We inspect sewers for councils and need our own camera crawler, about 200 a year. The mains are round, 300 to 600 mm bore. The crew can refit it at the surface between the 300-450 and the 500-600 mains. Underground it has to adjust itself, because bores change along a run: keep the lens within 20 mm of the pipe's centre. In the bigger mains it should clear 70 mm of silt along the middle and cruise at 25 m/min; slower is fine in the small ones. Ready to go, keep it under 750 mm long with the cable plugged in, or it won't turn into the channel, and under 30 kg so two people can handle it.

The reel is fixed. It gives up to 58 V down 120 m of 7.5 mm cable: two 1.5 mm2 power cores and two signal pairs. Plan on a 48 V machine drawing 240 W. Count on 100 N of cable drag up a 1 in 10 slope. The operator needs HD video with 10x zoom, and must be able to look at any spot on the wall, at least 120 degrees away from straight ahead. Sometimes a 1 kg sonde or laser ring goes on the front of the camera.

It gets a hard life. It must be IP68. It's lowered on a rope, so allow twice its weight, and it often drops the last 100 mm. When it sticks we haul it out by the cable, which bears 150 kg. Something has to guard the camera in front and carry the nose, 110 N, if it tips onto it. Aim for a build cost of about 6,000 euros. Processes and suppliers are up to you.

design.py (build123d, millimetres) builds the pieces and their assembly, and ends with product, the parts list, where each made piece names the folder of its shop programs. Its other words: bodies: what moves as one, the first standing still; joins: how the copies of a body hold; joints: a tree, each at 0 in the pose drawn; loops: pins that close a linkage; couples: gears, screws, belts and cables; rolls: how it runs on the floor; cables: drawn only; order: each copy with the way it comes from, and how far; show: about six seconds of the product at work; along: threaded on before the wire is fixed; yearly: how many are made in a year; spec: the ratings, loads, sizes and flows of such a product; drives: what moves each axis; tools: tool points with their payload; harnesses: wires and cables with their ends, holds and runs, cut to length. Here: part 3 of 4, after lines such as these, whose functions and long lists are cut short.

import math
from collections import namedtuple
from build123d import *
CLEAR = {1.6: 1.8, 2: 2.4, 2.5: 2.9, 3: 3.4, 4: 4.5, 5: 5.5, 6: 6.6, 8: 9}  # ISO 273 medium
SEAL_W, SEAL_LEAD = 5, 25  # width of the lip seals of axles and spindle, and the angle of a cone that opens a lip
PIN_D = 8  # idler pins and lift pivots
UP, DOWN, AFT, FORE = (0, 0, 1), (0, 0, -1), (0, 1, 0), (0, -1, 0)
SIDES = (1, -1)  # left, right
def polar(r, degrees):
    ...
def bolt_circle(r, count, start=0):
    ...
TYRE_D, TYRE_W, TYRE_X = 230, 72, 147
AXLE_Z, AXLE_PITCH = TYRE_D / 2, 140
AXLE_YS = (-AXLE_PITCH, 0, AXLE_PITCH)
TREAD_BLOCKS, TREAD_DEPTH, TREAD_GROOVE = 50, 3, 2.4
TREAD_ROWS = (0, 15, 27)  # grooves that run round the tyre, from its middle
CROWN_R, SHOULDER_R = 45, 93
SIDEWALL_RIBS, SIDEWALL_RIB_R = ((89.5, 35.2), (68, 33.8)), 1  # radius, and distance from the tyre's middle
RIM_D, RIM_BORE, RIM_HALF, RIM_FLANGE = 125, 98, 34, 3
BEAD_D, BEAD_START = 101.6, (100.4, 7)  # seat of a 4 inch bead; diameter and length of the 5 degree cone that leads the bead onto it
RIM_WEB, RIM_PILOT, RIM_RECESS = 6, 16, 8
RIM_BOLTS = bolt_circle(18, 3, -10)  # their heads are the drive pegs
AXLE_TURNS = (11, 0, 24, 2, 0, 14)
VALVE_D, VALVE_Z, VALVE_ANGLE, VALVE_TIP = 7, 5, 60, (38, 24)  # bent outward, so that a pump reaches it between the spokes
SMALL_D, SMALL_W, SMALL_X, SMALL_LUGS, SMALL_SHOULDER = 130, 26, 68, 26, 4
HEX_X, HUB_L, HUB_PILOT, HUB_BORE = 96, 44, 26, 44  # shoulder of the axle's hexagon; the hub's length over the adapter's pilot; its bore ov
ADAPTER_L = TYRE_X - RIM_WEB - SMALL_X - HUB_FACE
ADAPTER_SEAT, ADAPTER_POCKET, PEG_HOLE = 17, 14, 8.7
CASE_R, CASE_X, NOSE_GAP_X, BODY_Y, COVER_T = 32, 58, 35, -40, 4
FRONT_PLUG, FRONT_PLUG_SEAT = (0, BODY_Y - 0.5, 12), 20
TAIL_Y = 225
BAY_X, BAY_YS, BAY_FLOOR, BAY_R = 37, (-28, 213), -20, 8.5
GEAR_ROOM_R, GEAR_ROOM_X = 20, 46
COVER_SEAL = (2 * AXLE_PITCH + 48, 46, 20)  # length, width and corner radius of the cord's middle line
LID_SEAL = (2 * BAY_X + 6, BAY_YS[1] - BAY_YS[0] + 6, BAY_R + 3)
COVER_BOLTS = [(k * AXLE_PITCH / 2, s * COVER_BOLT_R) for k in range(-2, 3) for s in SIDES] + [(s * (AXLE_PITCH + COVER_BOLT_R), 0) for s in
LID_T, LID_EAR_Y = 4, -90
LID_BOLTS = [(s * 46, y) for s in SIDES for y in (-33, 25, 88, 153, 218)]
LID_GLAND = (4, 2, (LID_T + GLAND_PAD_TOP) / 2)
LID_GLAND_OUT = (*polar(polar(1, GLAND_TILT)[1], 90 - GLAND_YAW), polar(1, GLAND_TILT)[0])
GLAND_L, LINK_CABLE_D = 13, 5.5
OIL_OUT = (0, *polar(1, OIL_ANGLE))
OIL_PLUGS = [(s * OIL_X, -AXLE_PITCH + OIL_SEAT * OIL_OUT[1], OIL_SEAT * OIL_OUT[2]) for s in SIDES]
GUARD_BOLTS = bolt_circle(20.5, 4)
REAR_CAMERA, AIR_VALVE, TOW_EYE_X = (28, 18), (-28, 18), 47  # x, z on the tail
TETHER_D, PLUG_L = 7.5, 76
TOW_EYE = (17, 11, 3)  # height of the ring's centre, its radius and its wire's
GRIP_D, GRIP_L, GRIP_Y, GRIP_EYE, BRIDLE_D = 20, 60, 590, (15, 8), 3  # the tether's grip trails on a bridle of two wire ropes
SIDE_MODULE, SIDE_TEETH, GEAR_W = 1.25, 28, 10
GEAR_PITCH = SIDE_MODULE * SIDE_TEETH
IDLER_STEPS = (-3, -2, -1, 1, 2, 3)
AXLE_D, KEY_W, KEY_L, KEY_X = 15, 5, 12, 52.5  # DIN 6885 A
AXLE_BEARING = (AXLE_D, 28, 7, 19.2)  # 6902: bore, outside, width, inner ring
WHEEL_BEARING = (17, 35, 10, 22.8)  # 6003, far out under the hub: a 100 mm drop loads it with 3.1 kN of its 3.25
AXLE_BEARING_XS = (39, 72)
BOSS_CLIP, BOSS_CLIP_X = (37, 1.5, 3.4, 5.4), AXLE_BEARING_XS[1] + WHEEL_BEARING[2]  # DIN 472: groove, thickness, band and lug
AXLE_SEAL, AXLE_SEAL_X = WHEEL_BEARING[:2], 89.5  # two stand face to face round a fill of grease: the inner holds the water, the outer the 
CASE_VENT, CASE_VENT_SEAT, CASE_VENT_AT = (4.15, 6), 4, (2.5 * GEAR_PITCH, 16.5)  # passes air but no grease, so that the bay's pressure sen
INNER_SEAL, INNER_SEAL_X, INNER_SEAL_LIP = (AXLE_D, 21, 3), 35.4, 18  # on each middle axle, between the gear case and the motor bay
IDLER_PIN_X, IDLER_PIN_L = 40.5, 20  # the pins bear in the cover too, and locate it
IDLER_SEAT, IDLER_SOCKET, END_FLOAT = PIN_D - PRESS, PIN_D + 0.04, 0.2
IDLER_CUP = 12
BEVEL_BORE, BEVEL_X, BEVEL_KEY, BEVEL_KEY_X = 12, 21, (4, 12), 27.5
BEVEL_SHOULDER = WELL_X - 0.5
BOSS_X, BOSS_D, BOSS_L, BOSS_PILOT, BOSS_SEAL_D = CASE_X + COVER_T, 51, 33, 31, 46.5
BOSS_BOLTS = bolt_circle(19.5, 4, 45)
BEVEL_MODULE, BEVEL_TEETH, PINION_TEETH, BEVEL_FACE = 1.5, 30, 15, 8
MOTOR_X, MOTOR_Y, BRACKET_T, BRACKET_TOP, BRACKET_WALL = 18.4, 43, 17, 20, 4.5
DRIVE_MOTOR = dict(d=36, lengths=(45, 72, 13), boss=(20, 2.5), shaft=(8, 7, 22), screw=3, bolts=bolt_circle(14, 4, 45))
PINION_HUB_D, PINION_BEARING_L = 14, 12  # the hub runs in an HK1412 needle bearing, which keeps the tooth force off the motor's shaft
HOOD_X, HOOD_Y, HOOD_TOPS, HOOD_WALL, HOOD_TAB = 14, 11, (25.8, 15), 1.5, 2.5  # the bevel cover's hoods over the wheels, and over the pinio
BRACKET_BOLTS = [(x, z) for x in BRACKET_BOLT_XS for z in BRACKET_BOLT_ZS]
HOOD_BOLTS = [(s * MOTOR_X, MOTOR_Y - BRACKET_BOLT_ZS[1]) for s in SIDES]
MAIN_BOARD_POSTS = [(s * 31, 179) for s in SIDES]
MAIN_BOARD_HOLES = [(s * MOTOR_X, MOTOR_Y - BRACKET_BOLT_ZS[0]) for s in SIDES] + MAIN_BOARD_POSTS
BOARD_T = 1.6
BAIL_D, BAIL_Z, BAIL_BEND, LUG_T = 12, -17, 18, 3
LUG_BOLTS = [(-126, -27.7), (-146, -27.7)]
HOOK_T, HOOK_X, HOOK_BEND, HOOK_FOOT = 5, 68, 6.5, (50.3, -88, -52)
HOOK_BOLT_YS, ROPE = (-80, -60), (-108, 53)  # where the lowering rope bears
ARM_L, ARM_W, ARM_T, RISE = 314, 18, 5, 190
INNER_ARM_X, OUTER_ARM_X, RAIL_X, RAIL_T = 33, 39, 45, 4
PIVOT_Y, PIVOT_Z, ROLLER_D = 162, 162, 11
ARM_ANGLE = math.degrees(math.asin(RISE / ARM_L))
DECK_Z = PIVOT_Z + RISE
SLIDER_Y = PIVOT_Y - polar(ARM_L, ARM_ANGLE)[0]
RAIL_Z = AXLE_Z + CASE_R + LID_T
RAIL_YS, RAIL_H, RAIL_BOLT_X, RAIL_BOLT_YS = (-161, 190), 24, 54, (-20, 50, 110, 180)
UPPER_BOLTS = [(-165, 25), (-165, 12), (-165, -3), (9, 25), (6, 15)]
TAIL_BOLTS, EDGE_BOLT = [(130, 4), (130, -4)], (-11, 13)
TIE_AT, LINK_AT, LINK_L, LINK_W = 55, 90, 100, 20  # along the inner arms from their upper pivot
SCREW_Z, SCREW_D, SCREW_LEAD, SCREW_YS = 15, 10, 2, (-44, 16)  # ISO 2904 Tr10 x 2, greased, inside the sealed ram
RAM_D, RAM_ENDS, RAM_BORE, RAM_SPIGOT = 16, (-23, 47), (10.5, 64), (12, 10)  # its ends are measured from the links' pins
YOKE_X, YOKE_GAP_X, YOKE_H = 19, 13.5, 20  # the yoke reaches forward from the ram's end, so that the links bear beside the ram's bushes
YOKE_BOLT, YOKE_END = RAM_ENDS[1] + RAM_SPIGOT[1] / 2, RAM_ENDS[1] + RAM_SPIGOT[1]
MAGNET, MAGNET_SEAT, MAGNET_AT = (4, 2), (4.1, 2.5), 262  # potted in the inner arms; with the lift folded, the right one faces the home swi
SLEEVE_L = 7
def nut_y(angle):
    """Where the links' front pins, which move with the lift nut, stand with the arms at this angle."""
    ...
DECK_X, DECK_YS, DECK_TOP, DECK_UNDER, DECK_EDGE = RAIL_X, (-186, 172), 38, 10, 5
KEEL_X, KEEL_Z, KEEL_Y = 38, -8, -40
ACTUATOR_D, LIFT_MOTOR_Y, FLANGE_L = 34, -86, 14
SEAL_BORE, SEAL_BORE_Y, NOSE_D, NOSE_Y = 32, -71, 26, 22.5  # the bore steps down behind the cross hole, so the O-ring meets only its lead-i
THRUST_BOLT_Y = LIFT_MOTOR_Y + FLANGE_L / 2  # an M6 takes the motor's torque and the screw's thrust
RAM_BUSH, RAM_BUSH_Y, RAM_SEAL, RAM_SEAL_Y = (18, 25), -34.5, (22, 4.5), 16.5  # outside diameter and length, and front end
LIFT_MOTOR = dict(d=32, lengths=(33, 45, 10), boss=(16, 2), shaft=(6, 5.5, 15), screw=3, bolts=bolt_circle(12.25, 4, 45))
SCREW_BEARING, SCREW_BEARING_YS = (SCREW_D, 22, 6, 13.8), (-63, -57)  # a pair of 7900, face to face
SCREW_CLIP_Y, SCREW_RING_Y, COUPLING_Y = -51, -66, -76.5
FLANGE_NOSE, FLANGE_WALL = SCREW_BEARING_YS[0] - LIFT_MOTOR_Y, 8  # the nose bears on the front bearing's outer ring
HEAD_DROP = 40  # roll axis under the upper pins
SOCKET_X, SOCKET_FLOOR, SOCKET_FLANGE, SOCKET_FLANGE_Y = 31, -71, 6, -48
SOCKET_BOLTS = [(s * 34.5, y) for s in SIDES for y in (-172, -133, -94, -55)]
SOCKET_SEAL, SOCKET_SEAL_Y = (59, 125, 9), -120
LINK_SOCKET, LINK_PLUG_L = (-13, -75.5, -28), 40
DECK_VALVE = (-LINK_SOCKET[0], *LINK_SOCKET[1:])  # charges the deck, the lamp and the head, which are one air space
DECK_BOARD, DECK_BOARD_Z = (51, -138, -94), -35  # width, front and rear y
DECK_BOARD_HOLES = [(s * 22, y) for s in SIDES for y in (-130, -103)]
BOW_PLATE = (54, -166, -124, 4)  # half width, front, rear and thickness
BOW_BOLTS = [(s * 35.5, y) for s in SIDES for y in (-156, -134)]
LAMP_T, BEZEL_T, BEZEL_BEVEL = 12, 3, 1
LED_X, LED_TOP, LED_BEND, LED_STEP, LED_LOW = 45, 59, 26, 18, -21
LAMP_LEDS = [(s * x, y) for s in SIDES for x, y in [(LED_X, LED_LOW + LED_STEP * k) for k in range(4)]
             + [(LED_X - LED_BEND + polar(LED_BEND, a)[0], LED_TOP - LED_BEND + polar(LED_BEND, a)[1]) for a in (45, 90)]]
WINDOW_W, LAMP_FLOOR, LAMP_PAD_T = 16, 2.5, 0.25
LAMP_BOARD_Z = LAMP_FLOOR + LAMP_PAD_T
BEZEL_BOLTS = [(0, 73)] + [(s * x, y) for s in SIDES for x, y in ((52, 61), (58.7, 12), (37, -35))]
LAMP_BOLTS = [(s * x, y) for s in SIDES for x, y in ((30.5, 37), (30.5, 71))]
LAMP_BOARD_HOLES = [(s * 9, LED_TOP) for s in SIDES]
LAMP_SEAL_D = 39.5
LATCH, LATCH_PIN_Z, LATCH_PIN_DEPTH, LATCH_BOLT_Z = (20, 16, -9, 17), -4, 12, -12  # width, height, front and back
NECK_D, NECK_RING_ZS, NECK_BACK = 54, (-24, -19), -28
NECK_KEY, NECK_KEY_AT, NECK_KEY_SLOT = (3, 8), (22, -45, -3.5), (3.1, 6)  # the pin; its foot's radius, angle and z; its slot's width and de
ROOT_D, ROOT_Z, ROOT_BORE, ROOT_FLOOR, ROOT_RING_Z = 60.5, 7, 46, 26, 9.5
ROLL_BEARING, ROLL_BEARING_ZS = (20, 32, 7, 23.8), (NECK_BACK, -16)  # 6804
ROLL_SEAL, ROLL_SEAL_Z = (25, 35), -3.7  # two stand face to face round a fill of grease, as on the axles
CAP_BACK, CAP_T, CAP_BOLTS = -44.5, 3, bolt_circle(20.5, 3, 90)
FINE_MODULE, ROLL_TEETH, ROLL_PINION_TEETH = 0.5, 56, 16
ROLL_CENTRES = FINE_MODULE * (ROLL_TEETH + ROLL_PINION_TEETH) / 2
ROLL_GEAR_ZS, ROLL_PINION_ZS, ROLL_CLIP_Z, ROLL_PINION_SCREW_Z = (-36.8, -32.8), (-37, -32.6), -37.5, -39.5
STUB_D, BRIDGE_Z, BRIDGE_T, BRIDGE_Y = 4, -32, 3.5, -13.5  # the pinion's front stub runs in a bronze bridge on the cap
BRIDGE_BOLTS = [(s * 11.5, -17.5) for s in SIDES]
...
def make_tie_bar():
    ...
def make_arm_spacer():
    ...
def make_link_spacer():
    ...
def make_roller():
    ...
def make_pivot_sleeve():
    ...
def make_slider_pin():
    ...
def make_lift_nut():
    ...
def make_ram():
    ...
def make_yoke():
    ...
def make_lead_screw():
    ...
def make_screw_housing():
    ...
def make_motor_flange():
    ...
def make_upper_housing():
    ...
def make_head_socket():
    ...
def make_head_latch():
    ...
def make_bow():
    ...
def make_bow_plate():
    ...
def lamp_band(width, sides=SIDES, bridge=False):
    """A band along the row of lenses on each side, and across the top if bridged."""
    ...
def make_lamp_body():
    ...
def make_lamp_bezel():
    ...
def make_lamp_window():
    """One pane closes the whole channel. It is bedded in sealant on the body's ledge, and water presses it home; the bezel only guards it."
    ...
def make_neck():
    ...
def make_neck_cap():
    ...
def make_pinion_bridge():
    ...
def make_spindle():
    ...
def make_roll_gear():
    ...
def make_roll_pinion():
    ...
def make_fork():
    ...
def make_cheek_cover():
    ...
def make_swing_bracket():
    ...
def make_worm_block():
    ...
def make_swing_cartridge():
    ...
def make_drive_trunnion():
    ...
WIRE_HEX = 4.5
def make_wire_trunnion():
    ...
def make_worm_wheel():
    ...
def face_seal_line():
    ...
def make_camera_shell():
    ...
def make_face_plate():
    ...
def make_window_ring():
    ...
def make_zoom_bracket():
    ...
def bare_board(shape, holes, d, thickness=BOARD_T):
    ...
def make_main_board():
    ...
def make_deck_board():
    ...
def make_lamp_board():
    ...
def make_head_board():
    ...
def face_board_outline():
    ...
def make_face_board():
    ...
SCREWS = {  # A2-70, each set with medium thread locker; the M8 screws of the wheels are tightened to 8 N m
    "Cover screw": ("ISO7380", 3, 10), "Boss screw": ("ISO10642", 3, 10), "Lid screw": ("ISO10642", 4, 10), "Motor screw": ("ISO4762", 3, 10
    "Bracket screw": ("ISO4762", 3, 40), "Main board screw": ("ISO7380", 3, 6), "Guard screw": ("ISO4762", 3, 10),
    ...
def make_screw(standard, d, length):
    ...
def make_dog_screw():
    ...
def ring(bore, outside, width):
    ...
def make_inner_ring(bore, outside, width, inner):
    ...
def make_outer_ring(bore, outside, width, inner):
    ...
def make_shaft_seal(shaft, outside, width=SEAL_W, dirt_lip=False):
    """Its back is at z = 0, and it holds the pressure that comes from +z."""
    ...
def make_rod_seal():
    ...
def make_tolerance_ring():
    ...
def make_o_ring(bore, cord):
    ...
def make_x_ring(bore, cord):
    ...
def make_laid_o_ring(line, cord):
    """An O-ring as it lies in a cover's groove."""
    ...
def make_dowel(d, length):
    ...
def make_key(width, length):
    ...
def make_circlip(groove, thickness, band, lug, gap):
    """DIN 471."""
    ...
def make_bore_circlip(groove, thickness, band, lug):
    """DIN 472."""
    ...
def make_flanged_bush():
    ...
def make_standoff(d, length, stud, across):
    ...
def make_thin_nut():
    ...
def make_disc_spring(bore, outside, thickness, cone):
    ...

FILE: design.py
def make_tyre():
    bead, step, half, heart = RIM_HALF - RIM_FLANGE, 360 / TREAD_BLOCKS, TYRE_W / 2, TYRE_D / 2 - CROWN_R
    with BuildSketch() as carcass:
        with BuildLine():
            floor = [(heart + math.sqrt((CROWN_R - TREAD_DEPTH) ** 2 - w ** 2), w) for w in (*TREAD_ROWS, half - 3)]
            Polyline(*floor, (SHOULDER_R - 1, half - 1.2))
            ThreePointArc((SHOULDER_R - 1, half - 1.2), (83, half), (RIM_D / 2 + 0.3, bead + 1.5))
            Polyline((RIM_D / 2 + 0.3, bead + 1.5), (RIM_D / 2, bead), (BEAD_D / 2 - 0.1, bead), (BEAD_D / 2 - 0.1, 0))
            mirror(about=Plane.XZ)
        make_face()
        with Locations(*[(r, s * w) for r, w in SIDEWALL_RIBS for s in SIDES]):
            Circle(SIDEWALL_RIB_R)
        with Locations((80.5, 0)):
            SlotOverall(56, 49, rotation=90, mode=CUT)  # air
    with BuildPart() as blocks:  # one scalloped row of tread, from the middle out over the shoulder and down the sidewall
        with BuildSketch(Plane.XZ):
            with Locations((heart, 0)):
                Circle(CROWN_R)
                Circle(CROWN_R - TREAD_DEPTH - 1.5, mode=CUT)
            with Locations((TYRE_D / 2, TREAD_ROWS[2])):
                Rectangle(22, 1.2, mode=CUT)
        extrude(amount=10, both=True)
        with BuildSketch(Plane.YZ.offset(SHOULDER_R)):
            gap, (_, row, shoulder) = TREAD_GROOVE / 2, TREAD_ROWS
            for edge in ([(1, gap, 6), (-0.8, 5, 6), (-0.8, 10, 6), (1, row - gap, 5.9)],
                         [(1, row + gap, 5.8), (-0.8, 19.5, 5.7), (-0.8, 23.5, 5.6), (0.6, shoulder + 1, 5.3), (0.6, half + 0.3, 3.8)]):
                add(outline([(y - length, w) for y, w, length in edge] + [(y + length, w) for y, w, length in edge[::-1]]))
        extrude(amount=30, mode=Mode.INTERSECT)
    with BuildPart() as tyre:
        revolve(Plane.XZ * carcass.sketch, axis=Axis.Z)
        with BuildLine() as stem:
            FilletPolyline(*[(*polar(r, VALVE_ANGLE), z) for r, z in ((BEAD_D / 2 + 1, VALVE_Z), (VALVE_TIP[0], VALVE_Z), VALVE_TIP)], radius=VALVE_D)
        with BuildSketch(Plane(origin=stem.line @ 0, z_dir=stem.line % 0)):
            Circle(VALVE_D / 2)
        sweep(path=stem.line)
        with Locations(*[Rot(0, 0, k * step / 2) * Rot(180 * (k % 2), 0, 0) for k in range(2 * TREAD_BLOCKS)]):
            add(blocks.part)
    return tyre.part


def make_gearmotor(size):
    """Planetary gearbox, motor and encoder behind z = 0."""
    gearbox, _, encoder = size["lengths"]
    d, (boss, rise), back = size["d"], size["boss"], -sum(size["lengths"])
    with BuildPart() as motor:
        turned([(0, back), (d - 2, back, 0.8), (d - 2, back + encoder), (d - 0.6, back + encoder), (d - 0.6, -gearbox), (d, -gearbox), (d, 0, 0.4),
                (boss - 0.06, 0), (boss - 0.06, rise, 0.2), (size["shaft"][0] + 0.06, rise), (size["shaft"][0] + 0.06, -8), (0, -8)])
        drilled([(*p, 0) for p in size["bolts"]], DOWN, size["screw"], 2.3 * size["screw"])
    return motor.part


def make_motor_shaft(size):
    d, flat, length = size["shaft"]
    with BuildPart() as shaft:
        turned([(0, -8), (d - 0.02, -8), (d - 0.02, length, 0.05 * d), (0, length)])
        with Locations((0, flat, size["boss"][1] + 1)):
            Box(d, d, length, align=ABOVE, mode=CUT)
    return shaft.part


SWING_MOTOR = dict(boss=(SWING_PILOT - 0.02, 0.8), shaft=(3, 2.5, 15), screw=1.6, bolts=bolt_circle(4.5, 2), back=32)  # N20 frame


def make_swing_motor():
    with BuildPart() as motor:
        Cylinder(6, SWING_MOTOR["back"], align=BELOW)
        Box(14, 10, 80, mode=Mode.INTERSECT)
        Box(12, 10, 9, align=BELOW)
        Cylinder(SWING_MOTOR["boss"][0] / 2, SWING_MOTOR["boss"][1], align=ABOVE)
        drilled([(0, 0, 1)], DOWN, 3.06, 9)
        drilled([(*p, 0) for p in SWING_MOTOR["bolts"]], DOWN, 1.6, 2.3 * 1.6)
    return motor.part


def bevel_blank(teeth, mate, hub):
    """A straight bevel gear with its cone's tip at the origin and its back toward +z."""
    cone = math.atan2(teeth, mate)
    far = BEVEL_MODULE * math.hypot(teeth, mate) / 2
    near = 1 - BEVEL_FACE / far

    def point(height, across=0, size=1):
        return Vector(far * math.sin(cone) + height * math.cos(cone), across, far * math.cos(cone) - height * math.sin(cone)) * size

    rim = [point(-1.6 * BEVEL_MODULE, size=near), point(BEVEL_MODULE, size=near), point(BEVEL_MODULE), point(-2 * BEVEL_MODULE)]
    turned([(0, rim[0].Z), *[(2 * p.X, p.Z) for p in rim], (hub[0], rim[3].Z), (hub[0], hub[1], 0.3), (0, hub[1])])
    virtual = teeth / math.cos(cone)
    side = [polar(r, 180 / virtual - a) for r, a in flank(BEVEL_MODULE, virtual, BACKLASH[BEVEL_MODULE], 0.3, 3)]
    gap = [(u - BEVEL_MODULE * virtual / 2, v) for u, v in side + [(u, -v) for u, v in side[::-1]]]
    toe, heel = ([point(*p, size) for p in gap] for size in (near - 0.02, 1.02))
    walls = [toe, heel] + [[toe[k - 1], toe[k], heel[k], heel[k - 1]] for k in range(len(gap))]
    with PolarLocations(0, teeth, 180 / teeth):
        add(Solid(Shell([Face(Wire.make_polygon(wall)) for wall in walls])), mode=CUT)


def make_bevel_wheel():
    with BuildPart() as gear:
        bevel_blank(BEVEL_TEETH, PINION_TEETH, (19, BEVEL_SHOULDER - MOTOR_X))
        with Locations((0, 0, BEVEL_X - MOTOR_X)):
            Cylinder(10, 9, align=ABOVE)
        drilled([(0, 0, 0)], UP, BEVEL_BORE, 40)
        Box(BEVEL_BORE / 2 + 1.8, 4, 80, align=(Align.MIN, Align.CENTER, Align.CENTER), mode=CUT)
    return gear.part


def flatted_bore(motor, length, play=0):
    """The bore that fits a motor's shaft and its flat, with so much play all round."""
    d, flat, _ = motor["shaft"]
    with BuildSketch() as bore:
        Circle(d / 2 + play)
        with Locations((0, flat + 0.02 + play)):
            Rectangle(d, d, mode=CUT)
    extrude(bore.sketch, length, both=True, mode=CUT)


def make_bevel_pinion():
    with BuildPart() as gear:
        bevel_blank(PINION_TEETH, BEVEL_TEETH, (PINION_HUB_D, MOTOR_Y - DRIVE_MOTOR["boss"][1] - 1))
        flatted_bore(DRIVE_MOTOR, MOTOR_Y)
    return gear.part


def make_worm():
    lead, length, (journal, _, width, shoulder) = math.pi * FINE_MODULE, WORM_ZS[1] - WORM_ZS[0], WORM_BEARING
    radii = (WORM_D / 2 - 1.25 * FINE_MODULE, WORM_D / 2 + FINE_MODULE + 0.1)
    half = [(r, lead / 4 + 0.01 + (r - WORM_D / 2) * math.tan(math.radians(20))) for r in radii]
    with BuildPart() as groove:
        with BuildLine() as path:
            Helix(lead, lead, WORM_D / 2)
        sweep(Plane.XZ * outline(half + [(r, -z) for r, z in half[::-1]]), path=path.line, is_frenet=True)
    with BuildPart() as worm:
        with Locations((0, 0, length / 2)):
            Cylinder(WORM_D / 2 + FINE_MODULE, length - 2, rotation=(0, 0, 45))
        for k in range(-1, math.ceil(length / lead) + 1):
            with Locations((0, 0, k * lead)):
                add(groove.part, mode=CUT)
        with Locations((0, 0, length / 2)):
            Cylinder(shoulder / 2 - 0.15, length - END_FLOAT / 4)
            Cylinder(journal / 2, length + 2 * width)
        flatted_bore(SWING_MOTOR, width, 0.04)
    return worm.part


def make_oil_plug():
    with BuildPart() as plug:
        turned([(0, -7), (5, -7, 0.5), (5, 0), (11, 0), (11, 1.2), (8, 1.2), (8, 10, 0.6), (0, 10)])
        extrude(Pos(0, 0, 1.2) * hexagon(9), 3.3)
        extrude(Pos(0, 0, 10) * hexagon(4), -3, mode=CUT)
    return plug.part


def make_front_plug():
    with BuildPart() as plug:
        turned([(0, -9), (12, -9, 0.8), (12, 0), (19, 0), (19, 8, 1), (0, 8)])
        extrude(Pos(0, 0, 8) * hexagon(6), -4, mode=CUT)
    return plug.part


def make_gland():
    with BuildPart() as gland:
        turned([(LINK_CABLE_D + 0.1, -6), (10, -6, 0.5), (10, 0), (11.5, 0), (11.5, GLAND_L, 1.8), (LINK_CABLE_D + 0.1, GLAND_L, 0.6)])
        extrude(hexagon(12), 3)
        extrude(Pos(0, 0, 5) * hexagon(12), 5)
    return gland.part


def make_link_socket():  # IEC 61076-2-101, M12 A-coded
    with BuildPart() as socket:
        turned([(0, -8), (12, -8, 0.5), (12, 12), (8.3, 12), (8.3, 4), (0, 4)])
        extrude(hexagon(14), 3)
    return socket.part


def make_link_plug():
    with BuildPart() as plug:
        turned([(0, 12), (12, 12), (12, 5), (14.5, 5, 0.5), (14.5, 17, 0.5), (12, 17), (12, 30), (8, 33), (7, LINK_PLUG_L), (0, LINK_PLUG_L)])
        drilled([(*p, 9) for p in bolt_circle(7.5, 12)], UP, 1.5, 8)
    return plug.part


def make_tether_socket():
    with BuildPart() as socket:
        turned([(0, -14), (20, -14, 1), (20, 0), (24, 0), (24, 1), (20, 1), (20, 16), (15, 16), (15, 6), (0, 6)])
        extrude(Pos(0, 0, 1) * hexagon(24), 3)
        with Locations(*[(*p, 6) for p in bolt_circle(4.2, 5) + [(0, 0)]]):
            Cylinder(0.8, 6, align=ABOVE)
    return socket.part


def make_tether_plug():
    with BuildPart() as plug:
        turned([(0, 16), (20, 16), (20, 6), (26, 6, 1), (26, 32, 1), (20, 32), (20, 52), (14, 56), (10, PLUG_L), (0, PLUG_L)])
        drilled([(*p, 20) for p in bolt_circle(13.6, 12)], UP, 3, 12)
    return plug.part


def make_rear_camera():
    with BuildPart() as camera:
        turned([(0, -13), (10, -13, 0.5), (10, 0), (17, 0), (17, 18, 0.8), (14, 18), (14, 17), (0, 17)])
        drilled([(*p, 17) for p in bolt_circle(5.2, 6)], DOWN, 2, 0.6)
        drilled([(0, 0, 17)], DOWN, 6, 0.6)
    return camera.part


def make_air_valve():
    with BuildPart() as valve:
        turned([(0, -9), (8, -9, 0.5), (8, 0), (7.6, 4), (7.6, 8), (10, 8), (10, 19, 1), (0, 19)])
        extrude(hexagon(11), 4)
    return valve.part


def make_tow_eye():
    with BuildPart() as eye:
        turned([(0, -13), (6, -13, 0.6), (6, 0), (17, 0), (17, 3), (11, 7), (0, 7)])
        with Locations((0, 0, TOW_EYE[0])):
            Torus(*TOW_EYE[1:], rotation=(0, 90, 0))
    return eye.part


def make_tether_grip():
    half, (eye_x, eye_d) = GRIP_L / 2, GRIP_EYE
    with BuildPart() as grip:
        turned([(0, -half), (GRIP_D, -half, 2), (GRIP_D, 0), (TETHER_D + 4, half), (0, half)])
        extrude(level(0) * slot(-eye_x, eye_x, eye_d - half, eye_d + 6), 2, both=True)
        drilled([(s * eye_x, -2, eye_d - half) for s in SIDES], AFT, eye_d, 4)
        drilled([(0, 0, -half)], UP, TETHER_D, GRIP_L)
    return grip.part


def make_wire_clip():
    """About the wires that it grips, which run along z; its foot is toward -y."""
    foot, bore, height = WIRE_CLIP
    with BuildPart() as clip:
        with Locations((0, 0.4 - height, 0)):
            Box(foot, 0.8, foot)
        Cylinder(bore / 2 + 0.7, foot / 2)
        Cylinder(bore / 2, foot, mode=CUT)
    return clip.part


def make_wire_grommet():
    back, front = WIRE_TRUNNION[0][1], WIRE_TRUNNION[-1][1]
    return turned_piece([(3.6, back), (WIRE_HEX + 0.1, back), (WIRE_HEX + 0.1, front), (8, front), (8, front + 0.6), (3.6, front + 0.6, 0.5)])


def make_lamp_pad():
    return bare_board(lamp_band(WINDOW_W - 1.6, bridge=True) - Pos(0, LED_TOP) * Circle(5), LAMP_BOARD_HOLES, 3, LAMP_PAD_T)


def make_face_pad():
    with BuildSketch() as flat:
        add(face_board_outline())
        with Locations(*FACE_LEDS):
            Circle(PORT_BORE / 2 + 0.1, mode=CUT)
    return bare_board(flat.faces().sort_by(SortBy.AREA)[-1], FACE_BOARD_HOLES, 3, FACE_PAD_T)


def make_lens(d, height):
    return turned_piece([(0, 2.7), (5.6, 2.7), (5.6, 0), (d, 0), (d, height, 0.3), (0.72 * d, height), (0.4 * d, height - 0.8), (0.3 * d, height - 0.2), (0, height)])


def make_disc(d, thickness):
    return turned_piece([(0, 0), (d, 0, 0.15), (d, thickness, 0.15), (0, thickness)])


def make_zoom_block():
    width, height, back, front = ZOOM
    with BuildPart() as block:
        extrude(Pos(0, 0, back) * pad(-width / 2, width / 2, -height / 2, height / 2, 3), front - back)
        turned([(0, front), (27.5, front), (27.5, FACE_Z - 0.5), (23, FACE_Z - 0.5), (20, FACE_Z - 2.5), (0, FACE_Z - 1.5)])
        for s in SIDES:
            drilled([(s * width / 2, y, ZOOM_BOLT_Z) for y in ZOOM_BOLT_YS], (-s, 0, 0), 2, 4)
    return block.part


def make_slip_ring():
    with BuildPart() as stator:
        turned([(0, CAP_BACK), (12.4, CAP_BACK), (12.4, SLIP_ROTOR_ZS[0] - 0.2), (5.06, SLIP_ROTOR_ZS[0] - 0.2), (5.06, -40), (0, -40)])
        extrude(Pos(0, 0, CAP_BACK) * cord_line(25, 14, 7), -1.5)
        drilled([(*p, CAP_BACK) for p in SLIP_BOLTS], DOWN, CLEAR[2], 2)
    return stator.part


def make_slip_rotor():
    back, front = SLIP_ROTOR_ZS
    return turned_piece([(0, -40), (5, -40), (5, back), (SLIP_ROTOR_D - 0.06, back), (SLIP_ROTOR_D - 0.06, front, 0.4), (0, front)])


def make_rotor_sleeve():
    """Turns the slip ring's rotor by friction; its slit lets the air through to the head."""
    with BuildPart() as sleeve:
        turned([(SLIP_ROTOR_D - 0.2, SPINDLE_STEP, 0.3), (SPINDLE_BORE + 0.2, SPINDLE_STEP), (SPINDLE_BORE + 0.2, SLIP_ROTOR_ZS[1], 0.3), (SLIP_ROTOR_D - 0.2, SLIP_ROTOR_ZS[1])])
        Box(SPINDLE_BORE, 1, 100, align=(Align.MIN, Align.CENTER, Align.CENTER), mode=CUT)
    return sleeve.part


def make_head_plug():
    length, width, thickness = HEAD_PLUG
    with BuildPart() as plug:
        extrude(cord_line(length, width, width / 2), thickness)
        drilled([(*p, 0) for p in SLIP_BOLTS], UP, CLEAR[2], thickness)
        with Locations((0, 0, thickness)), GridLocations(2, 2, 6, 2):
            Cylinder(0.45, CONTACT_L, align=ABOVE)
    return plug.part


def make_head_receptacle():
    with BuildPart() as receptacle:
        Box(*RECEPTACLE, DECK_BOARD_Z + HEAD_DROP + HEAD_PLUG[1] / 2, align=BELOW)
    return receptacle.part


# ---- Places
def sideways(s, x, y, z):
    """On side s, with z pointing outward and x up."""
    return facing((s * x, y, z), (s, 0, 0), UP)


def inward(s, x, y, z):
    return facing((s * x, y, z), (-s, 0, 0), UP)


def plate_at(s, x, thickness, z):
    """A flat piece drawn in y and z, between x and x + thickness on side s."""
    return facing((x if s > 0 else -x - thickness, 0, z), (1, 0, 0), AFT)


def spot(place, x=0, y=0, z=0):
    return [round(v, 3) for v in (place * Pos(x, y, z)).position]


def on_inner_arm(distance):
    run, drop = polar(distance, ARM_ANGLE)
    return PIVOT_Y - run, DECK_Z - drop


CHASSIS, LID, DECK = Pos(0, 0, AXLE_Z), Pos(0, 0, AXLE_Z + CASE_R), Pos(0, 0, DECK_Z)
HEAD = facing((0, DECK_YS[0], DECK_Z - HEAD_DROP), FORE, (1, 0, 0))
CAMERA = HEAD * Pos(0, 0, SWING_Z)
FACE = CAMERA * Pos(0, 0, FACE_Z)
BEZEL = HEAD * Pos(0, 0, LAMP_T)
ACTUATOR = facing((0, 0, DECK_Z + SCREW_Z), AFT, (-1, 0, 0))
TAIL = facing((0, TAIL_Y, AXLE_Z), AFT, (-1, 0, 0))
FLIP = Rot(180, 0, 0)
SEAL_PAIR = [Pos(0, 0, -SEAL_W), Pos(0, 0, SEAL_W) * FLIP]
TRUNNIONS = [CAMERA * Rot(-90 * s, 0, 0) for s in SIDES]
CHEEKS = [HEAD, HEAD * Rot(0, 0, 180)]
AXLES = [(s, y) for s in SIDES for y in AXLE_YS]
OUTER_AXLES = [(s, y) for s, y in AXLES if y]
IDLERS = [(s, k) for s in SIDES for k in IDLER_STEPS]
AXLE_PLACES = {(s, y): sideways(s, 0, y, AXLE_Z) * Rot(0, 0, teeth * 360 / SIDE_TEETH) for (s, y), teeth in zip(AXLES, AXLE_TURNS)}
WHEELS = [AXLE_PLACES[axle] * Pos(0, 0, TYRE_X) for axle in OUTER_AXLES]
MOTORS = [facing((s * MOTOR_X, MOTOR_Y, AXLE_Z), FORE, (1, 0, 0)) for s in SIDES]
PINIONS = [facing((s * MOTOR_X, 0, AXLE_Z), AFT, (-1, 0, 0)) * Rot(0, 0, (1 + s) * 90 / PINION_TEETH) for s in SIDES]
CENTRE_PIN, LINK_PIN, NUT_PIN = on_inner_arm(ARM_L / 2), on_inner_arm(LINK_AT), (nut_y(ARM_ANGLE), DECK_Z + SCREW_Z)
ROLL_DRIVE = HEAD * Pos(0, -ROLL_CENTRES, 0) * Rot(0, 0, 180 + 180 / ROLL_PINION_TEETH)
SWING_DRIVE = HEAD * Pos(WORM_X, WORM_Y, SWING_MOTOR_Z)
WORM_TURN = Rot(0, 0, 180 - 360 * (SWING_Z - WORM_ZS[0]) / (math.pi * FINE_MODULE))
LATCH_PLACE = DECK * Pos(0, DECK_YS[0], SOCKET_FLOOR)
GLAND, LINK_PLUG = LID * facing(LID_GLAND, LID_GLAND_OUT), DECK * facing(LINK_SOCKET, AFT, (-1, 0, 0))
WIRE_CLIPS = [HEAD * Pos(0, -CHEEK_OUT - WIRE_CLIP[2], 43) * Rot(0, 0, 180), CAMERA * Pos(0, WIRE_CLIP[2] - WELL_HALF, 15)]
PIVOTS = [place for s in SIDES for place in (inward(s, OUTER_ARM_X, *CENTRE_PIN), sideways(s, OUTER_ARM_X + ARM_T, SLIDER_Y, DECK_Z))]
YOKE_PIVOTS = [sideways(s, YOKE_X, *NUT_PIN) for s in SIDES]
INNER_ARMS = [facing((s * INNER_ARM_X, PIVOT_Y, DECK_Z), (s, 0, 0), (0, *polar(1, 180 + ARM_ANGLE))) for s in SIDES]
YOKE = ACTUATOR * Pos(0, 0, NUT_PIN[0])
WORM_BLOCKS = [HEAD * Pos(WORM_X, WORM_Y, z) * Rot(0, turn, 0) for z, turn in zip(WORM_ZS, (0, 180))]
NECK_PLUG = HEAD * Pos(0, 0, HEAD_PLUG_Z) * FLIP
NECK_KEY_PLACE = HEAD * Rot(0, 0, NECK_KEY_AT[1]) * facing((NECK_KEY_AT[0], 0, NECK_KEY_AT[2]), (1, 0, 0))
GRIP = facing((0, GRIP_Y, GRIP_D / 2), AFT, (-1, 0, 0))
CLUTCH = TRUNNIONS[0] * Pos(0, 0, WORM_Y + WHEEL_W / 2)
SCREW_PLACES = {
    "Cover screw": [sideways(s, CASE_X + COVER_T, y, AXLE_Z + z) for s in SIDES for y, z in COVER_BOLTS],
    "Boss screw": [inward(s, CASE_X, y + u, AXLE_Z + v) for s, y in AXLES for u, v in BOSS_BOLTS],
    "Lid screw": [LID * Pos(*p, LID_T) for p in LID_BOLTS],
    "Motor screw": [motor * Pos(*p, BRACKET_WALL) for motor in MOTORS for p in DRIVE_MOTOR["bolts"]],
    "Bracket screw": [CHASSIS * Pos(x, MOTOR_Y - z, BRACKET_TOP - 4.5) for x, z in BRACKET_BOLTS],
    "Main board screw": [CHASSIS * Pos(*p, BRACKET_TOP + BOARD_T) for p in MAIN_BOARD_HOLES],
    "Guard screw": [TAIL * Pos(*p, 4) for p in GUARD_BOLTS],
    "Rim screw": [wheel * Pos(*p, -RIM_WEB) * FLIP for wheel in WHEELS for p in RIM_BOLTS],
    "Wheel screw": [wheel * Pos(0, 0, RIM_RECESS) for wheel in WHEELS],
    "Hub screw": [sideways(s, SMALL_X + HUB_L + 2, y, AXLE_Z) for s, y in AXLES],
    "Adapter screw": [wheel * Pos(*p, ADAPTER_SEAT - ADAPTER_L - RIM_WEB) for wheel in WHEELS for p in RIM_BOLTS],
    "Bevel cover screw": [CHASSIS * Pos(*p, BRACKET_TOP + HOOD_TAB) for p in HOOD_BOLTS],
    "Lug screw": [inward(s, NOSE_GAP_X - LUG_T, y, AXLE_Z + z) for s in SIDES for y, z in LUG_BOLTS],
    "Rail screw": [Pos(s * RAIL_BOLT_X, y, RAIL_Z + RAIL_T) for s in SIDES for y in RAIL_BOLT_YS],
    "Hook screw": [Pos(s * RAIL_BOLT_X, y, RAIL_Z + RAIL_T + HOOK_T) for s in SIDES for y in HOOK_BOLT_YS],
    "Shaft screw": [sideways(s, RAIL_X + RAIL_T, PIVOT_Y, z) for z in (PIVOT_Z, DECK_Z) for s in SIDES],
    "Brace screw": [sideways(s, INNER_ARM_X + ARM_T, *on_inner_arm(d)) for d in (TIE_AT, LINK_AT) for s in SIDES],
    "Upper rail screw": [sideways(s, RAIL_X + RAIL_T, y, DECK_Z + z) for s in SIDES for y, z in UPPER_BOLTS],
    "Tail screw": [sideways(s, RAIL_X + RAIL_T, y, DECK_Z + z) for s in SIDES for y, z in TAIL_BOLTS],
    "Edge screw": [DECK * sideways(s, RAIL_X + RAIL_T, *EDGE_BOLT) for s in SIDES],
    "Lift motor screw": [ACTUATOR * Pos(*p, LIFT_MOTOR_Y + FLANGE_WALL) for p in LIFT_MOTOR["bolts"]],
    "Coupling screw": [ACTUATOR * facing((0, 6.5, COUPLING_Y), AFT)],
    "Thrust screw": [DECK * Pos(0, THRUST_BOLT_Y, KEEL_Z) * FLIP],
    "Yoke screw": [YOKE * facing((0, -YOKE_H / 2, YOKE_BOLT), FORE)],
    "Link screw": [pivot * Pos(0, 0, SLEEVE_L) for pivot in YOKE_PIVOTS],
    "Pivot screw": [pivot * Pos(0, 0, SLEEVE_L) for pivot in PIVOTS],
    "Slider screw": [inward(s, INNER_ARM_X, SLIDER_Y, PIVOT_Z) for s in SIDES],
    "Socket screw": [DECK * Pos(*p, KEEL_Z - SOCKET_FLANGE) * FLIP for p in SOCKET_BOLTS],
    "Deck board screw": [DECK * Pos(*p, DECK_BOARD_Z + BOARD_T) for p in DECK_BOARD_HOLES],
    "Lamp screw": [HEAD * Pos(*p, 7) for p in LAMP_BOLTS],
    "Lamp board screw": [HEAD * Pos(*p, LAMP_BOARD_Z + BOARD_T) for p in LAMP_BOARD_HOLES],
    "Bezel screw": [BEZEL * Pos(*p, BEZEL_T) for p in BEZEL_BOLTS],
    "Latch screw": [LATCH_PLACE * Pos(0, -LATCH_BOLT_Z, 5 - LATCH[1]) * FLIP],
    "Bow screw": [DECK * Pos(*p, DECK_TOP + BOW_PLATE[3]) for p in BOW_BOLTS],
    "Cap screw": [HEAD * Pos(*p, CAP_BACK) * FLIP for p in CAP_BOLTS],
    "Roll motor screw": [HEAD * Pos(x, y - ROLL_CENTRES, CAP_BACK + CAP_T) for x, y in ROLL_MOTOR["bolts"]],
    "Head plug screw": [NECK_PLUG * Pos(*p, HEAD_PLUG[2]) for p in SLIP_BOLTS],
    "Bridge screw": [HEAD * Pos(*p, BRIDGE_Z + BRIDGE_T) for p in BRIDGE_BOLTS],
    "Roll pinion screw": [ROLL_DRIVE * facing((0, 3.5, ROLL_PINION_SCREW_Z), AFT)],
    "Spindle screw": [HEAD * Pos(*p, 4.6) * FLIP for p in SPINDLE_BOLTS],

    "Head board screw": [HEAD * Pos(*p, ROOT_FLOOR - HEAD_POST - HEAD_BOARD_T) * FLIP for p in HEAD_BOARD_HOLES],
    "Cheek screw": [cheek * facing((x, CHEEK_BOLT_SEAT, z), AFT) for cheek in CHEEKS for x, z in CHEEK_BOLTS],
    "Swing bracket screw": [HEAD * facing((x, CHEEK_OUT + SWING_FOOT, z), AFT) for x, z in SWING_BOLTS],
    "Worm block screw": [HEAD * facing((x, CHEEK_OUT + BLOCK_TAIL[0], z), AFT) for x, z in WORM_BOLTS],
    "Swing motor screw": [SWING_DRIVE * Pos(*p, SWING_WALL) for p in SWING_MOTOR["bolts"]],
    "Face screw": [FACE * Pos(*p, FACE_T) for p in FACE_BOLTS],
    "Face board screw": [FACE * Pos(*p, -FACE_PAD_T - BOARD_T) * FLIP for p in FACE_BOARD_HOLES],
    "Zoom screw": [CAMERA * sideways(s, ZOOM[0] / 2 + ZOOM_BRACKET_T, y, ZOOM_BOLT_Z) for s in SIDES for y in ZOOM_BOLT_YS],
    "Zoom foot screw": [CAMERA * Pos(s * ZOOM_FOOT_X, y, WING_FLOOR + ZOOM_BRACKET_T) for s in SIDES for y in ZOOM_BOLT_YS],
}


def copies(piece, places):
    return [place * piece for place in places]


def screws(name):
    return copies(make_screw(*SCREWS[name]), SCREW_PLACES[name])


if __name__ == "__main__":
    axle_bearings, wheel_bearings = ([sideways(s, x, y, AXLE_Z) for s, y in AXLES] for x in AXLE_BEARING_XS)
    screw_bearings = [ACTUATOR * Pos(0, 0, y) for y in SCREW_BEARING_YS]
    roll_bearings = [HEAD * Pos(0, 0, z) for z in ROLL_BEARING_ZS]
    swing_bearings = [place * Pos(0, 0, CHEEK_OUT - SWING_BEARING[2]) for place in TRUNNIONS]
    hubs = [axle * Pos(0, 0, SMALL_X) for axle in AXLE_PLACES.values()]
    bosses = [sideways(s, BOSS_X, y, AXLE_Z) for s, y in AXLES]
    bushes = ([sideways(s, OUTER_ARM_X + ARM_T, PIVOT_Y, PIVOT_Z) for s in SIDES]
              + [sideways(s, INNER_ARM_X + ARM_T, *pin) for pin in ((PIVOT_Y, DECK_Z), CENTRE_PIN) for s in SIDES]
              + [inward(s, YOKE_X + 1, *pin) for pin in (LINK_PIN, NUT_PIN) for s in SIDES])
    assembly = Compound(children=[
        CHASSIS * make_chassis(),  # Chassis-1
        *copies(make_gear_cover(), [facing((s * CASE_X, 0, AXLE_Z), (s, 0, 0), AFT) for s in SIDES]),  # Gear cover
        *copies(make_laid_o_ring(cord_line(*COVER_SEAL), 2), [facing((s * (CASE_X - 0.75), 0, AXLE_Z), (s, 0, 0), AFT) for s in SIDES]),  # Cover O-ring
        LID * make_lid(),  # Lid-1
        LID * Pos(0, sum(BAY_YS) / 2, 0.75) * make_laid_o_ring(cord_line(*LID_SEAL), 2),  # Lid O-ring-1
        *copies(make_oil_plug(), [CHASSIS * facing(at, OIL_OUT) for at in OIL_PLUGS]),  # Oil plug
        CHASSIS * facing(FRONT_PLUG, FORE) * make_front_plug(),  # Front plug-1
        *copies(make_axle_boss(), bosses),  # Axle boss
        *copies(make_o_ring(BOSS_SEAL_D - 1.5, 1.5), [boss * Pos(0, 0, 0.57) for boss in bosses]),  # Boss O-ring
        *copies(make_outer_ring(*AXLE_BEARING), axle_bearings),  # Axle bearing outer
        *copies(make_inner_ring(*AXLE_BEARING), axle_bearings),  # Axle bearing inner
        *copies(make_outer_ring(*WHEEL_BEARING), wheel_bearings),  # Wheel bearing outer
        *copies(make_inner_ring(*WHEEL_BEARING), wheel_bearings),  # Wheel bearing inner
        *copies(make_bore_circlip(*BOSS_CLIP), [sideways(s, BOSS_CLIP_X, y, AXLE_Z) for s, y in AXLES]),  # Boss circlip
        *copies(make_shaft_seal(*AXLE_SEAL, dirt_lip=True), [sideways(s, AXLE_SEAL_X, y, AXLE_Z) * seal for seal in SEAL_PAIR for s, y in AXLES]),  # Axle seal
        *copies(make_disc(*CASE_VENT), [CHASSIS * inward(s, GEAR_ROOM_X, *CASE_VENT_AT) for s in SIDES]),  # Case vent
        *copies(make_shaft_seal(*INNER_SEAL), [sideways(s, INNER_SEAL_X, 0, AXLE_Z) for s in SIDES]),  # Inner seal
        *copies(make_wheel_axle(), [AXLE_PLACES[axle] for axle in OUTER_AXLES]),  # Wheel axle
        *copies(make_drive_axle(), [sideways(s, 0, 0, AXLE_Z) for s in SIDES]),  # Drive axle
        *copies(make_axle_gear(), [axle * Pos(0, 0, GEAR_ROOM_X + 1) for axle in AXLE_PLACES.values()]),  # Axle gear
        *copies(make_key(KEY_W, KEY_L), [axle * Pos(AXLE_D / 2 - 3, 0, KEY_X) for axle in AXLE_PLACES.values()]),  # Gear key
        *copies(make_idler_gear(), [sideways(s, GEAR_ROOM_X + 1, k * GEAR_PITCH, AXLE_Z) * Rot(0, 0, k * 180 / SIDE_TEETH) for s, k in IDLERS]),  # Idler gear
        *copies(ring(PIN_D + 0.04, IDLER_CUP, GEAR_W), [sideways(s, GEAR_ROOM_X + 1, k * GEAR_PITCH, AXLE_Z) for s, k in IDLERS]),  # Idler needle bearing
        *copies(make_dowel(PIN_D, IDLER_PIN_L), [sideways(s, IDLER_PIN_X, k * GEAR_PITCH, AXLE_Z) for s, k in IDLERS]),  # Idler pin
        *copies(make_bevel_wheel(), [sideways(s, MOTOR_X, 0, AXLE_Z) for s in SIDES]),  # Bevel wheel
        *copies(make_key(*BEVEL_KEY), [sideways(s, BEVEL_KEY_X, 0, AXLE_Z + BEVEL_BORE / 2 - 2.5) for s in SIDES]),  # Bevel key
        *copies(make_circlip(11.5, 1, 1.8, 3.3, 3.3), [sideways(s, BEVEL_X - 1, 0, AXLE_Z) for s in SIDES]),  # Bevel circlip
        *copies(make_bevel_pinion(), PINIONS),  # Bevel pinion
        facing((0, MOTOR_Y, AXLE_Z), FORE, (1, 0, 0)) * make_motor_bracket(),  # Motor bracket-1
        *copies(ring(PINION_HUB_D + 0.05, DRIVE_MOTOR["boss"][0], PINION_BEARING_L), [motor * Pos(0, 0, BRACKET_T - PINION_BEARING_L) for motor in MOTORS]),  # Pinion needle bearing
        *copies(make_gearmotor(DRIVE_MOTOR), MOTORS),  # Drive motor
        *copies(make_motor_shaft(DRIVE_MOTOR), [pinion * Pos(0, 0, MOTOR_Y) * Rot(0, 180, 0) for pinion in PINIONS]),  # Drive motor shaft
        CHASSIS * make_bevel_cover(),  # Bevel cover-1
        *copies(make_standoff(3, BRACKET_TOP - BAY_FLOOR, 6, 5.5), [CHASSIS * Pos(*p, BAY_FLOOR) for p in MAIN_BOARD_POSTS]),  # Main board post
        CHASSIS * Pos(0, 0, BRACKET_TOP) * make_main_board(),  # Main board-1
        TAIL * make_tether_socket(),  # Tether socket-1
        TAIL * make_tether_plug(),  # Tether plug-1
        TAIL * make_plug_guard(),  # Plug guard-1
        TAIL * Pos(-REAR_CAMERA[0], REAR_CAMERA[1]) * make_rear_camera(),  # Rear camera-1
        *copies(make_air_valve(), [TAIL * Pos(-AIR_VALVE[0], AIR_VALVE[1]), DECK * facing(DECK_VALVE, AFT)]),  # Air valve
        *copies(make_tow_eye(), [TAIL * Pos(s * TOW_EYE_X, 0) for s in SIDES]),  # Tow eye
        GRIP * make_tether_grip(),  # Tether grip-1
        GLAND * make_gland(),  # Gland-1
        LINK_PLUG * make_link_socket(),  # Link socket-1
        LINK_PLUG * make_link_plug(),  # Link plug-1
        *copies(make_wheel_hub(), hubs),  # Wheel hub
        *copies(make_small_tyre(), hubs),  # Small tyre
        *copies(ring(8.4, 24, 2), [hub * Pos(0, 0, HUB_L) for hub in hubs]),  # Hub washer
        *copies(make_hub_adapter(), [wheel * Pos(0, 0, -RIM_WEB - ADAPTER_L) for wheel in WHEELS]),  # Hub adapter
        *copies(make_outer_rim(), WHEELS),  # Outer rim
        *copies(make_inner_rim(), WHEELS),  # Inner rim
        *copies(make_tyre(), WHEELS),  # Tyre
        CHASSIS * Pos(0, 0, BAIL_Z) * make_bail(),  # Bail-1
        *copies(make_bail_lug(), [plate_at(s, NOSE_GAP_X - LUG_T, LUG_T, AXLE_Z) for s in SIDES]),  # Bail lug
        Pos(0, 0, RAIL_Z + RAIL_T) * make_left_hook(),  # Left hook-1
        Pos(0, 0, RAIL_Z + RAIL_T) * make_right_hook(),  # Right hook-1
        Pos(0, 0, RAIL_Z) * make_left_rail(),  # Left rail-1
        Pos(0, 0, RAIL_Z) * make_right_rail(),  # Right rail-1
        *copies(make_outer_arm(), [facing((s * OUTER_ARM_X, PIVOT_Y, PIVOT_Z), (s, 0, 0), (0, *polar(1, 180 - ARM_ANGLE))) for s in SIDES]),  # Outer arm
        *copies(make_inner_arm(), INNER_ARMS),  # Inner arm
        *copies(make_disc(*MAGNET), [arm * Pos(MAGNET_AT, 0, MAGNET_SEAT[1] - MAGNET[1]) for arm in INNER_ARMS]),  # Home magnet
        *copies(make_lift_link(), [facing((s * (YOKE_X + 1), *LINK_PIN), (s, 0, 0), Vector(0, *NUT_PIN) - Vector(0, *LINK_PIN)) for s in SIDES]),  # Lift link
        *copies(make_flanged_bush(), bushes),  # Arm bush
        sideways(1, 0, PIVOT_Y, PIVOT_Z) * make_lower_shaft(),  # Lower shaft-1
        sideways(1, 0, PIVOT_Y, DECK_Z) * make_upper_shaft(),  # Upper shaft-1
        sideways(1, 0, *LINK_PIN) * make_link_shaft(),  # Link shaft-1
        sideways(1, 0, *on_inner_arm(TIE_AT)) * make_tie_bar(),  # Tie bar-1
        *copies(make_arm_spacer(), [sideways(s, OUTER_ARM_X + 0.1, PIVOT_Y, DECK_Z) for s in SIDES]),  # Arm spacer
        *copies(make_link_spacer(), [inward(s, INNER_ARM_X, *LINK_PIN) for s in SIDES]),  # Link spacer
        *copies(make_pivot_sleeve(), PIVOTS + YOKE_PIVOTS),  # Pivot sleeve
        *copies(make_slider_pin(), [sideways(s, INNER_ARM_X + ARM_T, SLIDER_Y, PIVOT_Z) for s in SIDES]),  # Slider pin
        *copies(make_roller(), [sideways(s, RAIL_X - 0.92, SLIDER_Y, PIVOT_Z) for s in SIDES] + [inward(s, RAIL_X + RAIL_T + 1, SLIDER_Y, DECK_Z) for s in SIDES]),  # Roller
        *copies(make_upper_rail(), [plate_at(s, RAIL_X, RAIL_T, DECK_Z) for s in SIDES]),  # Upper rail
        DECK * make_upper_housing(),  # Upper housing-1
        ACTUATOR * Pos(0, 0, LIFT_MOTOR_Y) * make_gearmotor(LIFT_MOTOR),  # Lift motor-1
        ACTUATOR * Pos(0, 0, LIFT_MOTOR_Y) * make_motor_shaft(LIFT_MOTOR),  # Lift motor shaft-1
        ACTUATOR * Pos(0, 0, LIFT_MOTOR_Y) * make_motor_flange(),  # Motor flange-1
        ACTUATOR * make_screw_housing(),  # Screw housing-1
        ACTUATOR * Pos(0, 0, SCREW_RING_Y) * make_o_ring(SEAL_BORE - 2.5, 1.5),  # Actuator O-ring-1
        ACTUATOR * make_lead_screw(),  # Lead screw-1
        *copies(make_outer_ring(*SCREW_BEARING), screw_bearings),  # Screw bearing outer
        *copies(make_inner_ring(*SCREW_BEARING), screw_bearings),  # Screw bearing inner
        ACTUATOR * Pos(0, 0, SCREW_CLIP_Y) * make_circlip(9.6, 1, 1.8, 3.3, 2.4),  # Screw circlip-1
        *copies(ring(RAM_D + 0.03, *RAM_BUSH), [ACTUATOR * Pos(0, 0, RAM_BUSH_Y + k * RAM_BUSH[1]) for k in range(2)]),  # Ram bush
        ACTUATOR * Pos(0, 0, RAM_SEAL_Y) * make_rod_seal(),  # Ram seal-1
        YOKE * make_ram(),  # Ram-1
        YOKE * make_yoke(),  # Yoke-1
        YOKE * Pos(0, 0, RAM_ENDS[0]) * make_lift_nut(),  # Lift nut-1
        DECK * make_head_socket(),  # Head socket-1
        DECK * Pos(0, SOCKET_SEAL_Y, KEEL_Z - 0.57) * make_laid_o_ring(cord_line(*SOCKET_SEAL), 1.5),  # Socket O-ring-1
        DECK * Pos(0, 0, DECK_BOARD_Z) * make_deck_board(),  # Deck board-1
        DECK * Pos(0, RECEPTACLE_Y, DECK_BOARD_Z) * make_head_receptacle(),  # Head receptacle-1
        LATCH_PLACE * make_head_latch(),  # Head latch-1
        LATCH_PLACE * Pos(0, -LATCH_PIN_Z, -LATCH_PIN_DEPTH) * make_dowel(3, 20),  # Latch pin-1
        DECK * make_bow(),  # Bow-1
        DECK * Pos(0, 0, DECK_TOP) * make_bow_plate(),  # Bow plate-1
        HEAD * make_lamp_body(),  # Lamp body-1
        HEAD * Pos(0, HEAD_DROP + SCREW_Z, 0.75) * make_o_ring(LAMP_SEAL_D - 2, 2),  # Lamp O-ring-1
        HEAD * Pos(0, 0, LAMP_FLOOR) * make_lamp_pad(),  # Lamp thermal pad-1
        HEAD * Pos(0, 0, LAMP_BOARD_Z) * make_lamp_board(),  # Lamp board-1
        *copies(make_lens(13, 5.5), [HEAD * Pos(*p, LAMP_BOARD_Z + BOARD_T) for p in LAMP_LEDS]),  # Lamp lens
        BEZEL * make_lamp_bezel(),  # Lamp bezel-1
        BEZEL * make_lamp_window(),  # Lamp window-1
        HEAD * make_neck(),  # Neck-1
        NECK_KEY_PLACE * make_dowel(*NECK_KEY),  # Neck key-1
        *copies(make_o_ring(NECK_D - 2.5, 1.5), [HEAD * Pos(0, 0, z) for z in NECK_RING_ZS]),  # Neck O-ring
        *copies(make_outer_ring(*ROLL_BEARING), roll_bearings),  # Roll bearing outer
        *copies(make_inner_ring(*ROLL_BEARING), roll_bearings),  # Roll bearing inner
        *copies(make_shaft_seal(*ROLL_SEAL, dirt_lip=True), [HEAD * Pos(0, 0, ROLL_SEAL_Z) * seal for seal in SEAL_PAIR]),  # Roll seal
        HEAD * make_spindle(),  # Spindle-1
        HEAD * Pos(0, 0, ROOT_RING_Z) * make_o_ring(ROOT_BORE - 2.5, 1.5),  # Spindle O-ring-1
        HEAD * make_roll_gear(),  # Roll gear-1
        HEAD * make_tolerance_ring(),  # Tolerance ring-1
        HEAD * Pos(0, 0, ROLL_CLIP_Z - 1.2) * Rot(0, 0, 180) * make_circlip(19, 1.2, 2.6, 4, 3.6),  # Roll circlip-1
        HEAD * make_neck_cap(),  # Neck cap-1
        HEAD * Pos(0, -ROLL_CENTRES, CAP_BACK) * make_gearmotor(ROLL_MOTOR),  # Roll motor-1
        ROLL_DRIVE * Pos(0, 0, CAP_BACK) * make_motor_shaft(ROLL_MOTOR),  # Roll motor shaft-1
        ROLL_DRIVE * make_roll_pinion(),  # Roll pinion-1
        HEAD * Pos(0, 0, BRIDGE_Z) * make_pinion_bridge(),  # Pinion bridge-1
        HEAD * make_slip_ring(),  # Slip ring-1
        HEAD * make_slip_rotor(),  # Slip ring rotor-1
        HEAD * make_rotor_sleeve(),  # Rotor sleeve-1
        *copies(make_standoff(2, PLUG_POST, 4, 4), [HEAD * Pos(*p, SLIP_FLANGE_Z) * FLIP for p in SLIP_BOLTS]),  # Head plug post
        NECK_PLUG * make_head_plug(),  # Head plug-1
        HEAD * make_fork(),  # Fork-1
        *copies(make_standoff(2, HEAD_POST, 3, 4), [HEAD * Pos(*p, ROOT_FLOOR) * FLIP for p in HEAD_BOARD_HOLES]),  # Head board post
        HEAD * Pos(0, 0, ROOT_FLOOR - HEAD_POST) * Rot(0, 180, 0) * make_head_board(),  # Head board-1
        *copies(make_cheek_cover(), CHEEKS),  # Cheek cover
        *copies(make_laid_o_ring(cord_line(*CHEEK_SEAL), 1.5), [cheek * facing((0, CHEEK_OUT - 0.57, CHEEK_SEAL_Z), AFT, (1, 0, 0)) for cheek in CHEEKS]),  # Cheek O-ring
        *copies(make_outer_ring(*SWING_BEARING), swing_bearings),  # Swing bearing outer
        *copies(make_inner_ring(*SWING_BEARING), swing_bearings),  # Swing bearing inner
        *copies(make_swing_cartridge(), TRUNNIONS),  # Swing cartridge
        *copies(make_o_ring(CARTRIDGE_D - 1.5, 1), [place * Pos(0, 0, CARTRIDGE_RING_Y) for place in TRUNNIONS]),  # Cartridge O-ring
        *copies(make_x_ring(*SWING_SEAL), [place * Pos(0, 0, SWING_SEAL_Y) for place in TRUNNIONS]),  # Swing seal
        *copies(make_o_ring(TRUNNION[0][0], 1), [place * Pos(0, 0, TRUNNION_RING_Y) for place in TRUNNIONS]),  # Trunnion O-ring
        CAMERA * Pos(0, DOG_Y, TRUNNION_BORE / 2 - 0.015) * make_dog_screw(),  # Dog screw-1
        TRUNNIONS[0] * make_drive_trunnion(),  # Drive trunnion-1
        TRUNNIONS[1] * make_wire_trunnion(),  # Wire trunnion-1
        TRUNNIONS[1] * make_wire_grommet(),  # Wire grommet-1
        TRUNNIONS[0] * Pos(0, 0, WORM_Y) * make_worm_wheel(),  # Worm wheel-1
        *copies(make_disc_spring(*CLUTCH_DISC), [CLUTCH * Pos(0, 0, k * CLUTCH_DISC[2]) for k in range(CLUTCH_DISCS)]),  # Clutch spring
        CLUTCH * Pos(0, 0, CLUTCH_DISCS * CLUTCH_DISC[2] + CLUTCH_DISC[3]) * make_thin_nut(),  # Clutch nut-1
        CAMERA * facing((0, STOP_GROOVE[1] - 0.4 - CAMERA_Y, STOP_R), FORE) * make_dowel(*STOP_PIN),  # Stop pin-1
        HEAD * make_swing_bracket(),  # Swing bracket-1
        SWING_DRIVE * make_swing_motor(),  # Swing motor-1
        SWING_DRIVE * WORM_TURN * make_motor_shaft(SWING_MOTOR),  # Swing motor shaft-1
        SWING_DRIVE * WORM_TURN * Pos(0, 0, WORM_ZS[0] - SWING_MOTOR_Z) * make_worm(),  # Worm-1
        *copies(make_worm_block(), WORM_BLOCKS),  # Worm block
        *copies(make_outer_ring(*WORM_BEARING), [block * FLIP for block in WORM_BLOCKS]),  # Worm bearing outer
        *copies(make_inner_ring(*WORM_BEARING), [block * FLIP for block in WORM_BLOCKS]),  # Worm bearing inner
        CAMERA * make_camera_shell(),  # Camera shell-1
        *copies(make_wire_clip(), WIRE_CLIPS),  # Wire clip
        CAMERA * make_zoom_block(),  # Zoom block-1
        *copies(make_zoom_bracket(), [CAMERA * Pos(0, 0, WING_FLOOR) * Rot(0, 0, a) for a in (0, 180)]),  # Zoom bracket
        FACE * Pos(0, 0, -0.57) * make_laid_o_ring(face_seal_line(), 1.5),  # Face O-ring-1
        FACE * make_face_plate(),  # Face plate-1
        FACE * Pos(0, 0, GLASS_Z) * make_disc(*GLASS),  # Window glass-1
        FACE * make_window_ring(),  # Window ring-1
        FACE * Pos(0, 0, GLASS_Z - 0.57) * make_o_ring(GLASS_SEAL_D - 1.5, 1.5),  # Window O-ring-1
        *copies(make_disc(FACE_LED_D - 0.1, PORT_T), [FACE * Pos(*p, FACE_T - PORT_T) for p in FACE_LEDS]),  # Port glass
        FACE * Pos(0, 0, -FACE_PAD_T) * make_face_pad(),  # Face thermal pad-1
        FACE * Pos(0, 0, -FACE_PAD_T - BOARD_T) * make_face_board(),  # Face board-1
        *copies(make_lens(PORT_BORE - 0.2, 4.5), [FACE * Pos(*p, -FACE_PAD_T) for p in FACE_LEDS]),  # Face lens
        *screws("Cover screw"),  # Cover screw
        *screws("Boss screw"),  # Boss screw
        *screws("Lid screw"),  # Lid screw
        *screws("Motor screw"),  # Motor screw
        *screws("Bracket screw"),  # Bracket screw
        *screws("Main board screw"),  # Main board screw
        *screws("Guard screw"),  # Guard screw
        *screws("Rim screw"),  # Rim screw
        *screws("Wheel screw"),  # Wheel screw
        *screws("Hub screw"),  # Hub screw
        *screws("Lug screw"),  # Lug screw
        *screws("Rail screw"),  # Rail screw
        *screws("Hook screw"),  # Hook screw
        *screws("Shaft screw"),  # Shaft screw
        *screws("Brace screw"),  # Brace screw
        *screws("Upper rail screw"),  # Upper rail screw
        *screws("Tail screw"),  # Tail screw
        *screws("Lift motor screw"),  # Lift motor screw
        *screws("Coupling screw"),  # Coupling screw
        *screws("Yoke screw"),  # Yoke screw
        *screws("Socket screw"),  # Socket screw
        *screws("Deck board screw"),  # Deck board screw
        *screws("Lamp screw"),  # Lamp screw
        *screws("Lamp board screw"),  # Lamp board screw
        *screws("Bezel screw"),  # Bezel screw
        *screws("Latch screw"),  # Latch screw
        *screws("Cap screw"),  # Cap screw
        *screws("Roll motor screw"),  # Roll motor screw
        *screws("Head plug screw"),  # Head plug screw
        *screws("Bridge screw"),  # Bridge screw
        *screws("Roll pinion screw"),  # Roll pinion screw
        *screws("Spindle screw"),  # Spindle screw
        *screws("Head board screw"),  # Head board screw
        *screws("Cheek screw"),  # Cheek screw
        *screws("Swing bracket screw"),  # Swing bracket screw
        *screws("Swing motor screw"),  # Swing motor screw
        *screws("Face screw"),  # Face screw
        *screws("Face board screw"),  # Face board screw
        *screws("Zoom screw"),  # Zoom screw
        *screws("Zoom foot screw"),  # Zoom foot screw
        *screws("Pivot screw"),  # Pivot screw
        *screws("Slider screw"),  # Slider screw
        *screws("Thrust screw"),  # Thrust screw
        *screws("Adapter screw"),  # Adapter screw
        *screws("Bevel cover screw"),  # Bevel cover screw
        *screws("Link screw"),  # Link screw
        *screws("Worm block screw"),  # Worm block screw
        *screws("Edge screw"),  # Edge screw
        *screws("Bow screw"),  # Bow screw
    ])


# ---- Wiring
BUS, VIDEO = ["BUS_A", "BUS_B"], ["HEAD_VID_P", "HEAD_VID_N"]


def motor_pins(name):
    return [f"{name}_M1", f"{name}_M2", "+3V3", "GND", f"{name}_A", f"{name}_B"]


PINS = {
    "tether": ["TETHER_48V", "REEL_A", "VID_P", "GND", "REEL_B", "VID_N"], "rear camera": ["REAR_24V", "GND", "REAR_VID_P", "REAR_VID_N"],
    "link": ["+24V", "+24V", "GND", "GND", *BUS, *VIDEO], "slip ring": ["+12V", "GND", *BUS, *VIDEO], "lamp": ["LAMP_A", "LAMP_K"],
    "zoom": ["+12V", "GND", "ZOOM_VID", "ZOOM_VID_RET", "ZOOM_TX", "ZOOM_RX"], "face": ["LED_A", "LED_K", "FACE_TEMP"],
    **{name.lower(): motor_pins(name) for name in ("LEFT", "RIGHT", "LIFT", "ROLL", "SWING")},
}
LEFT = (1, 0, 0)
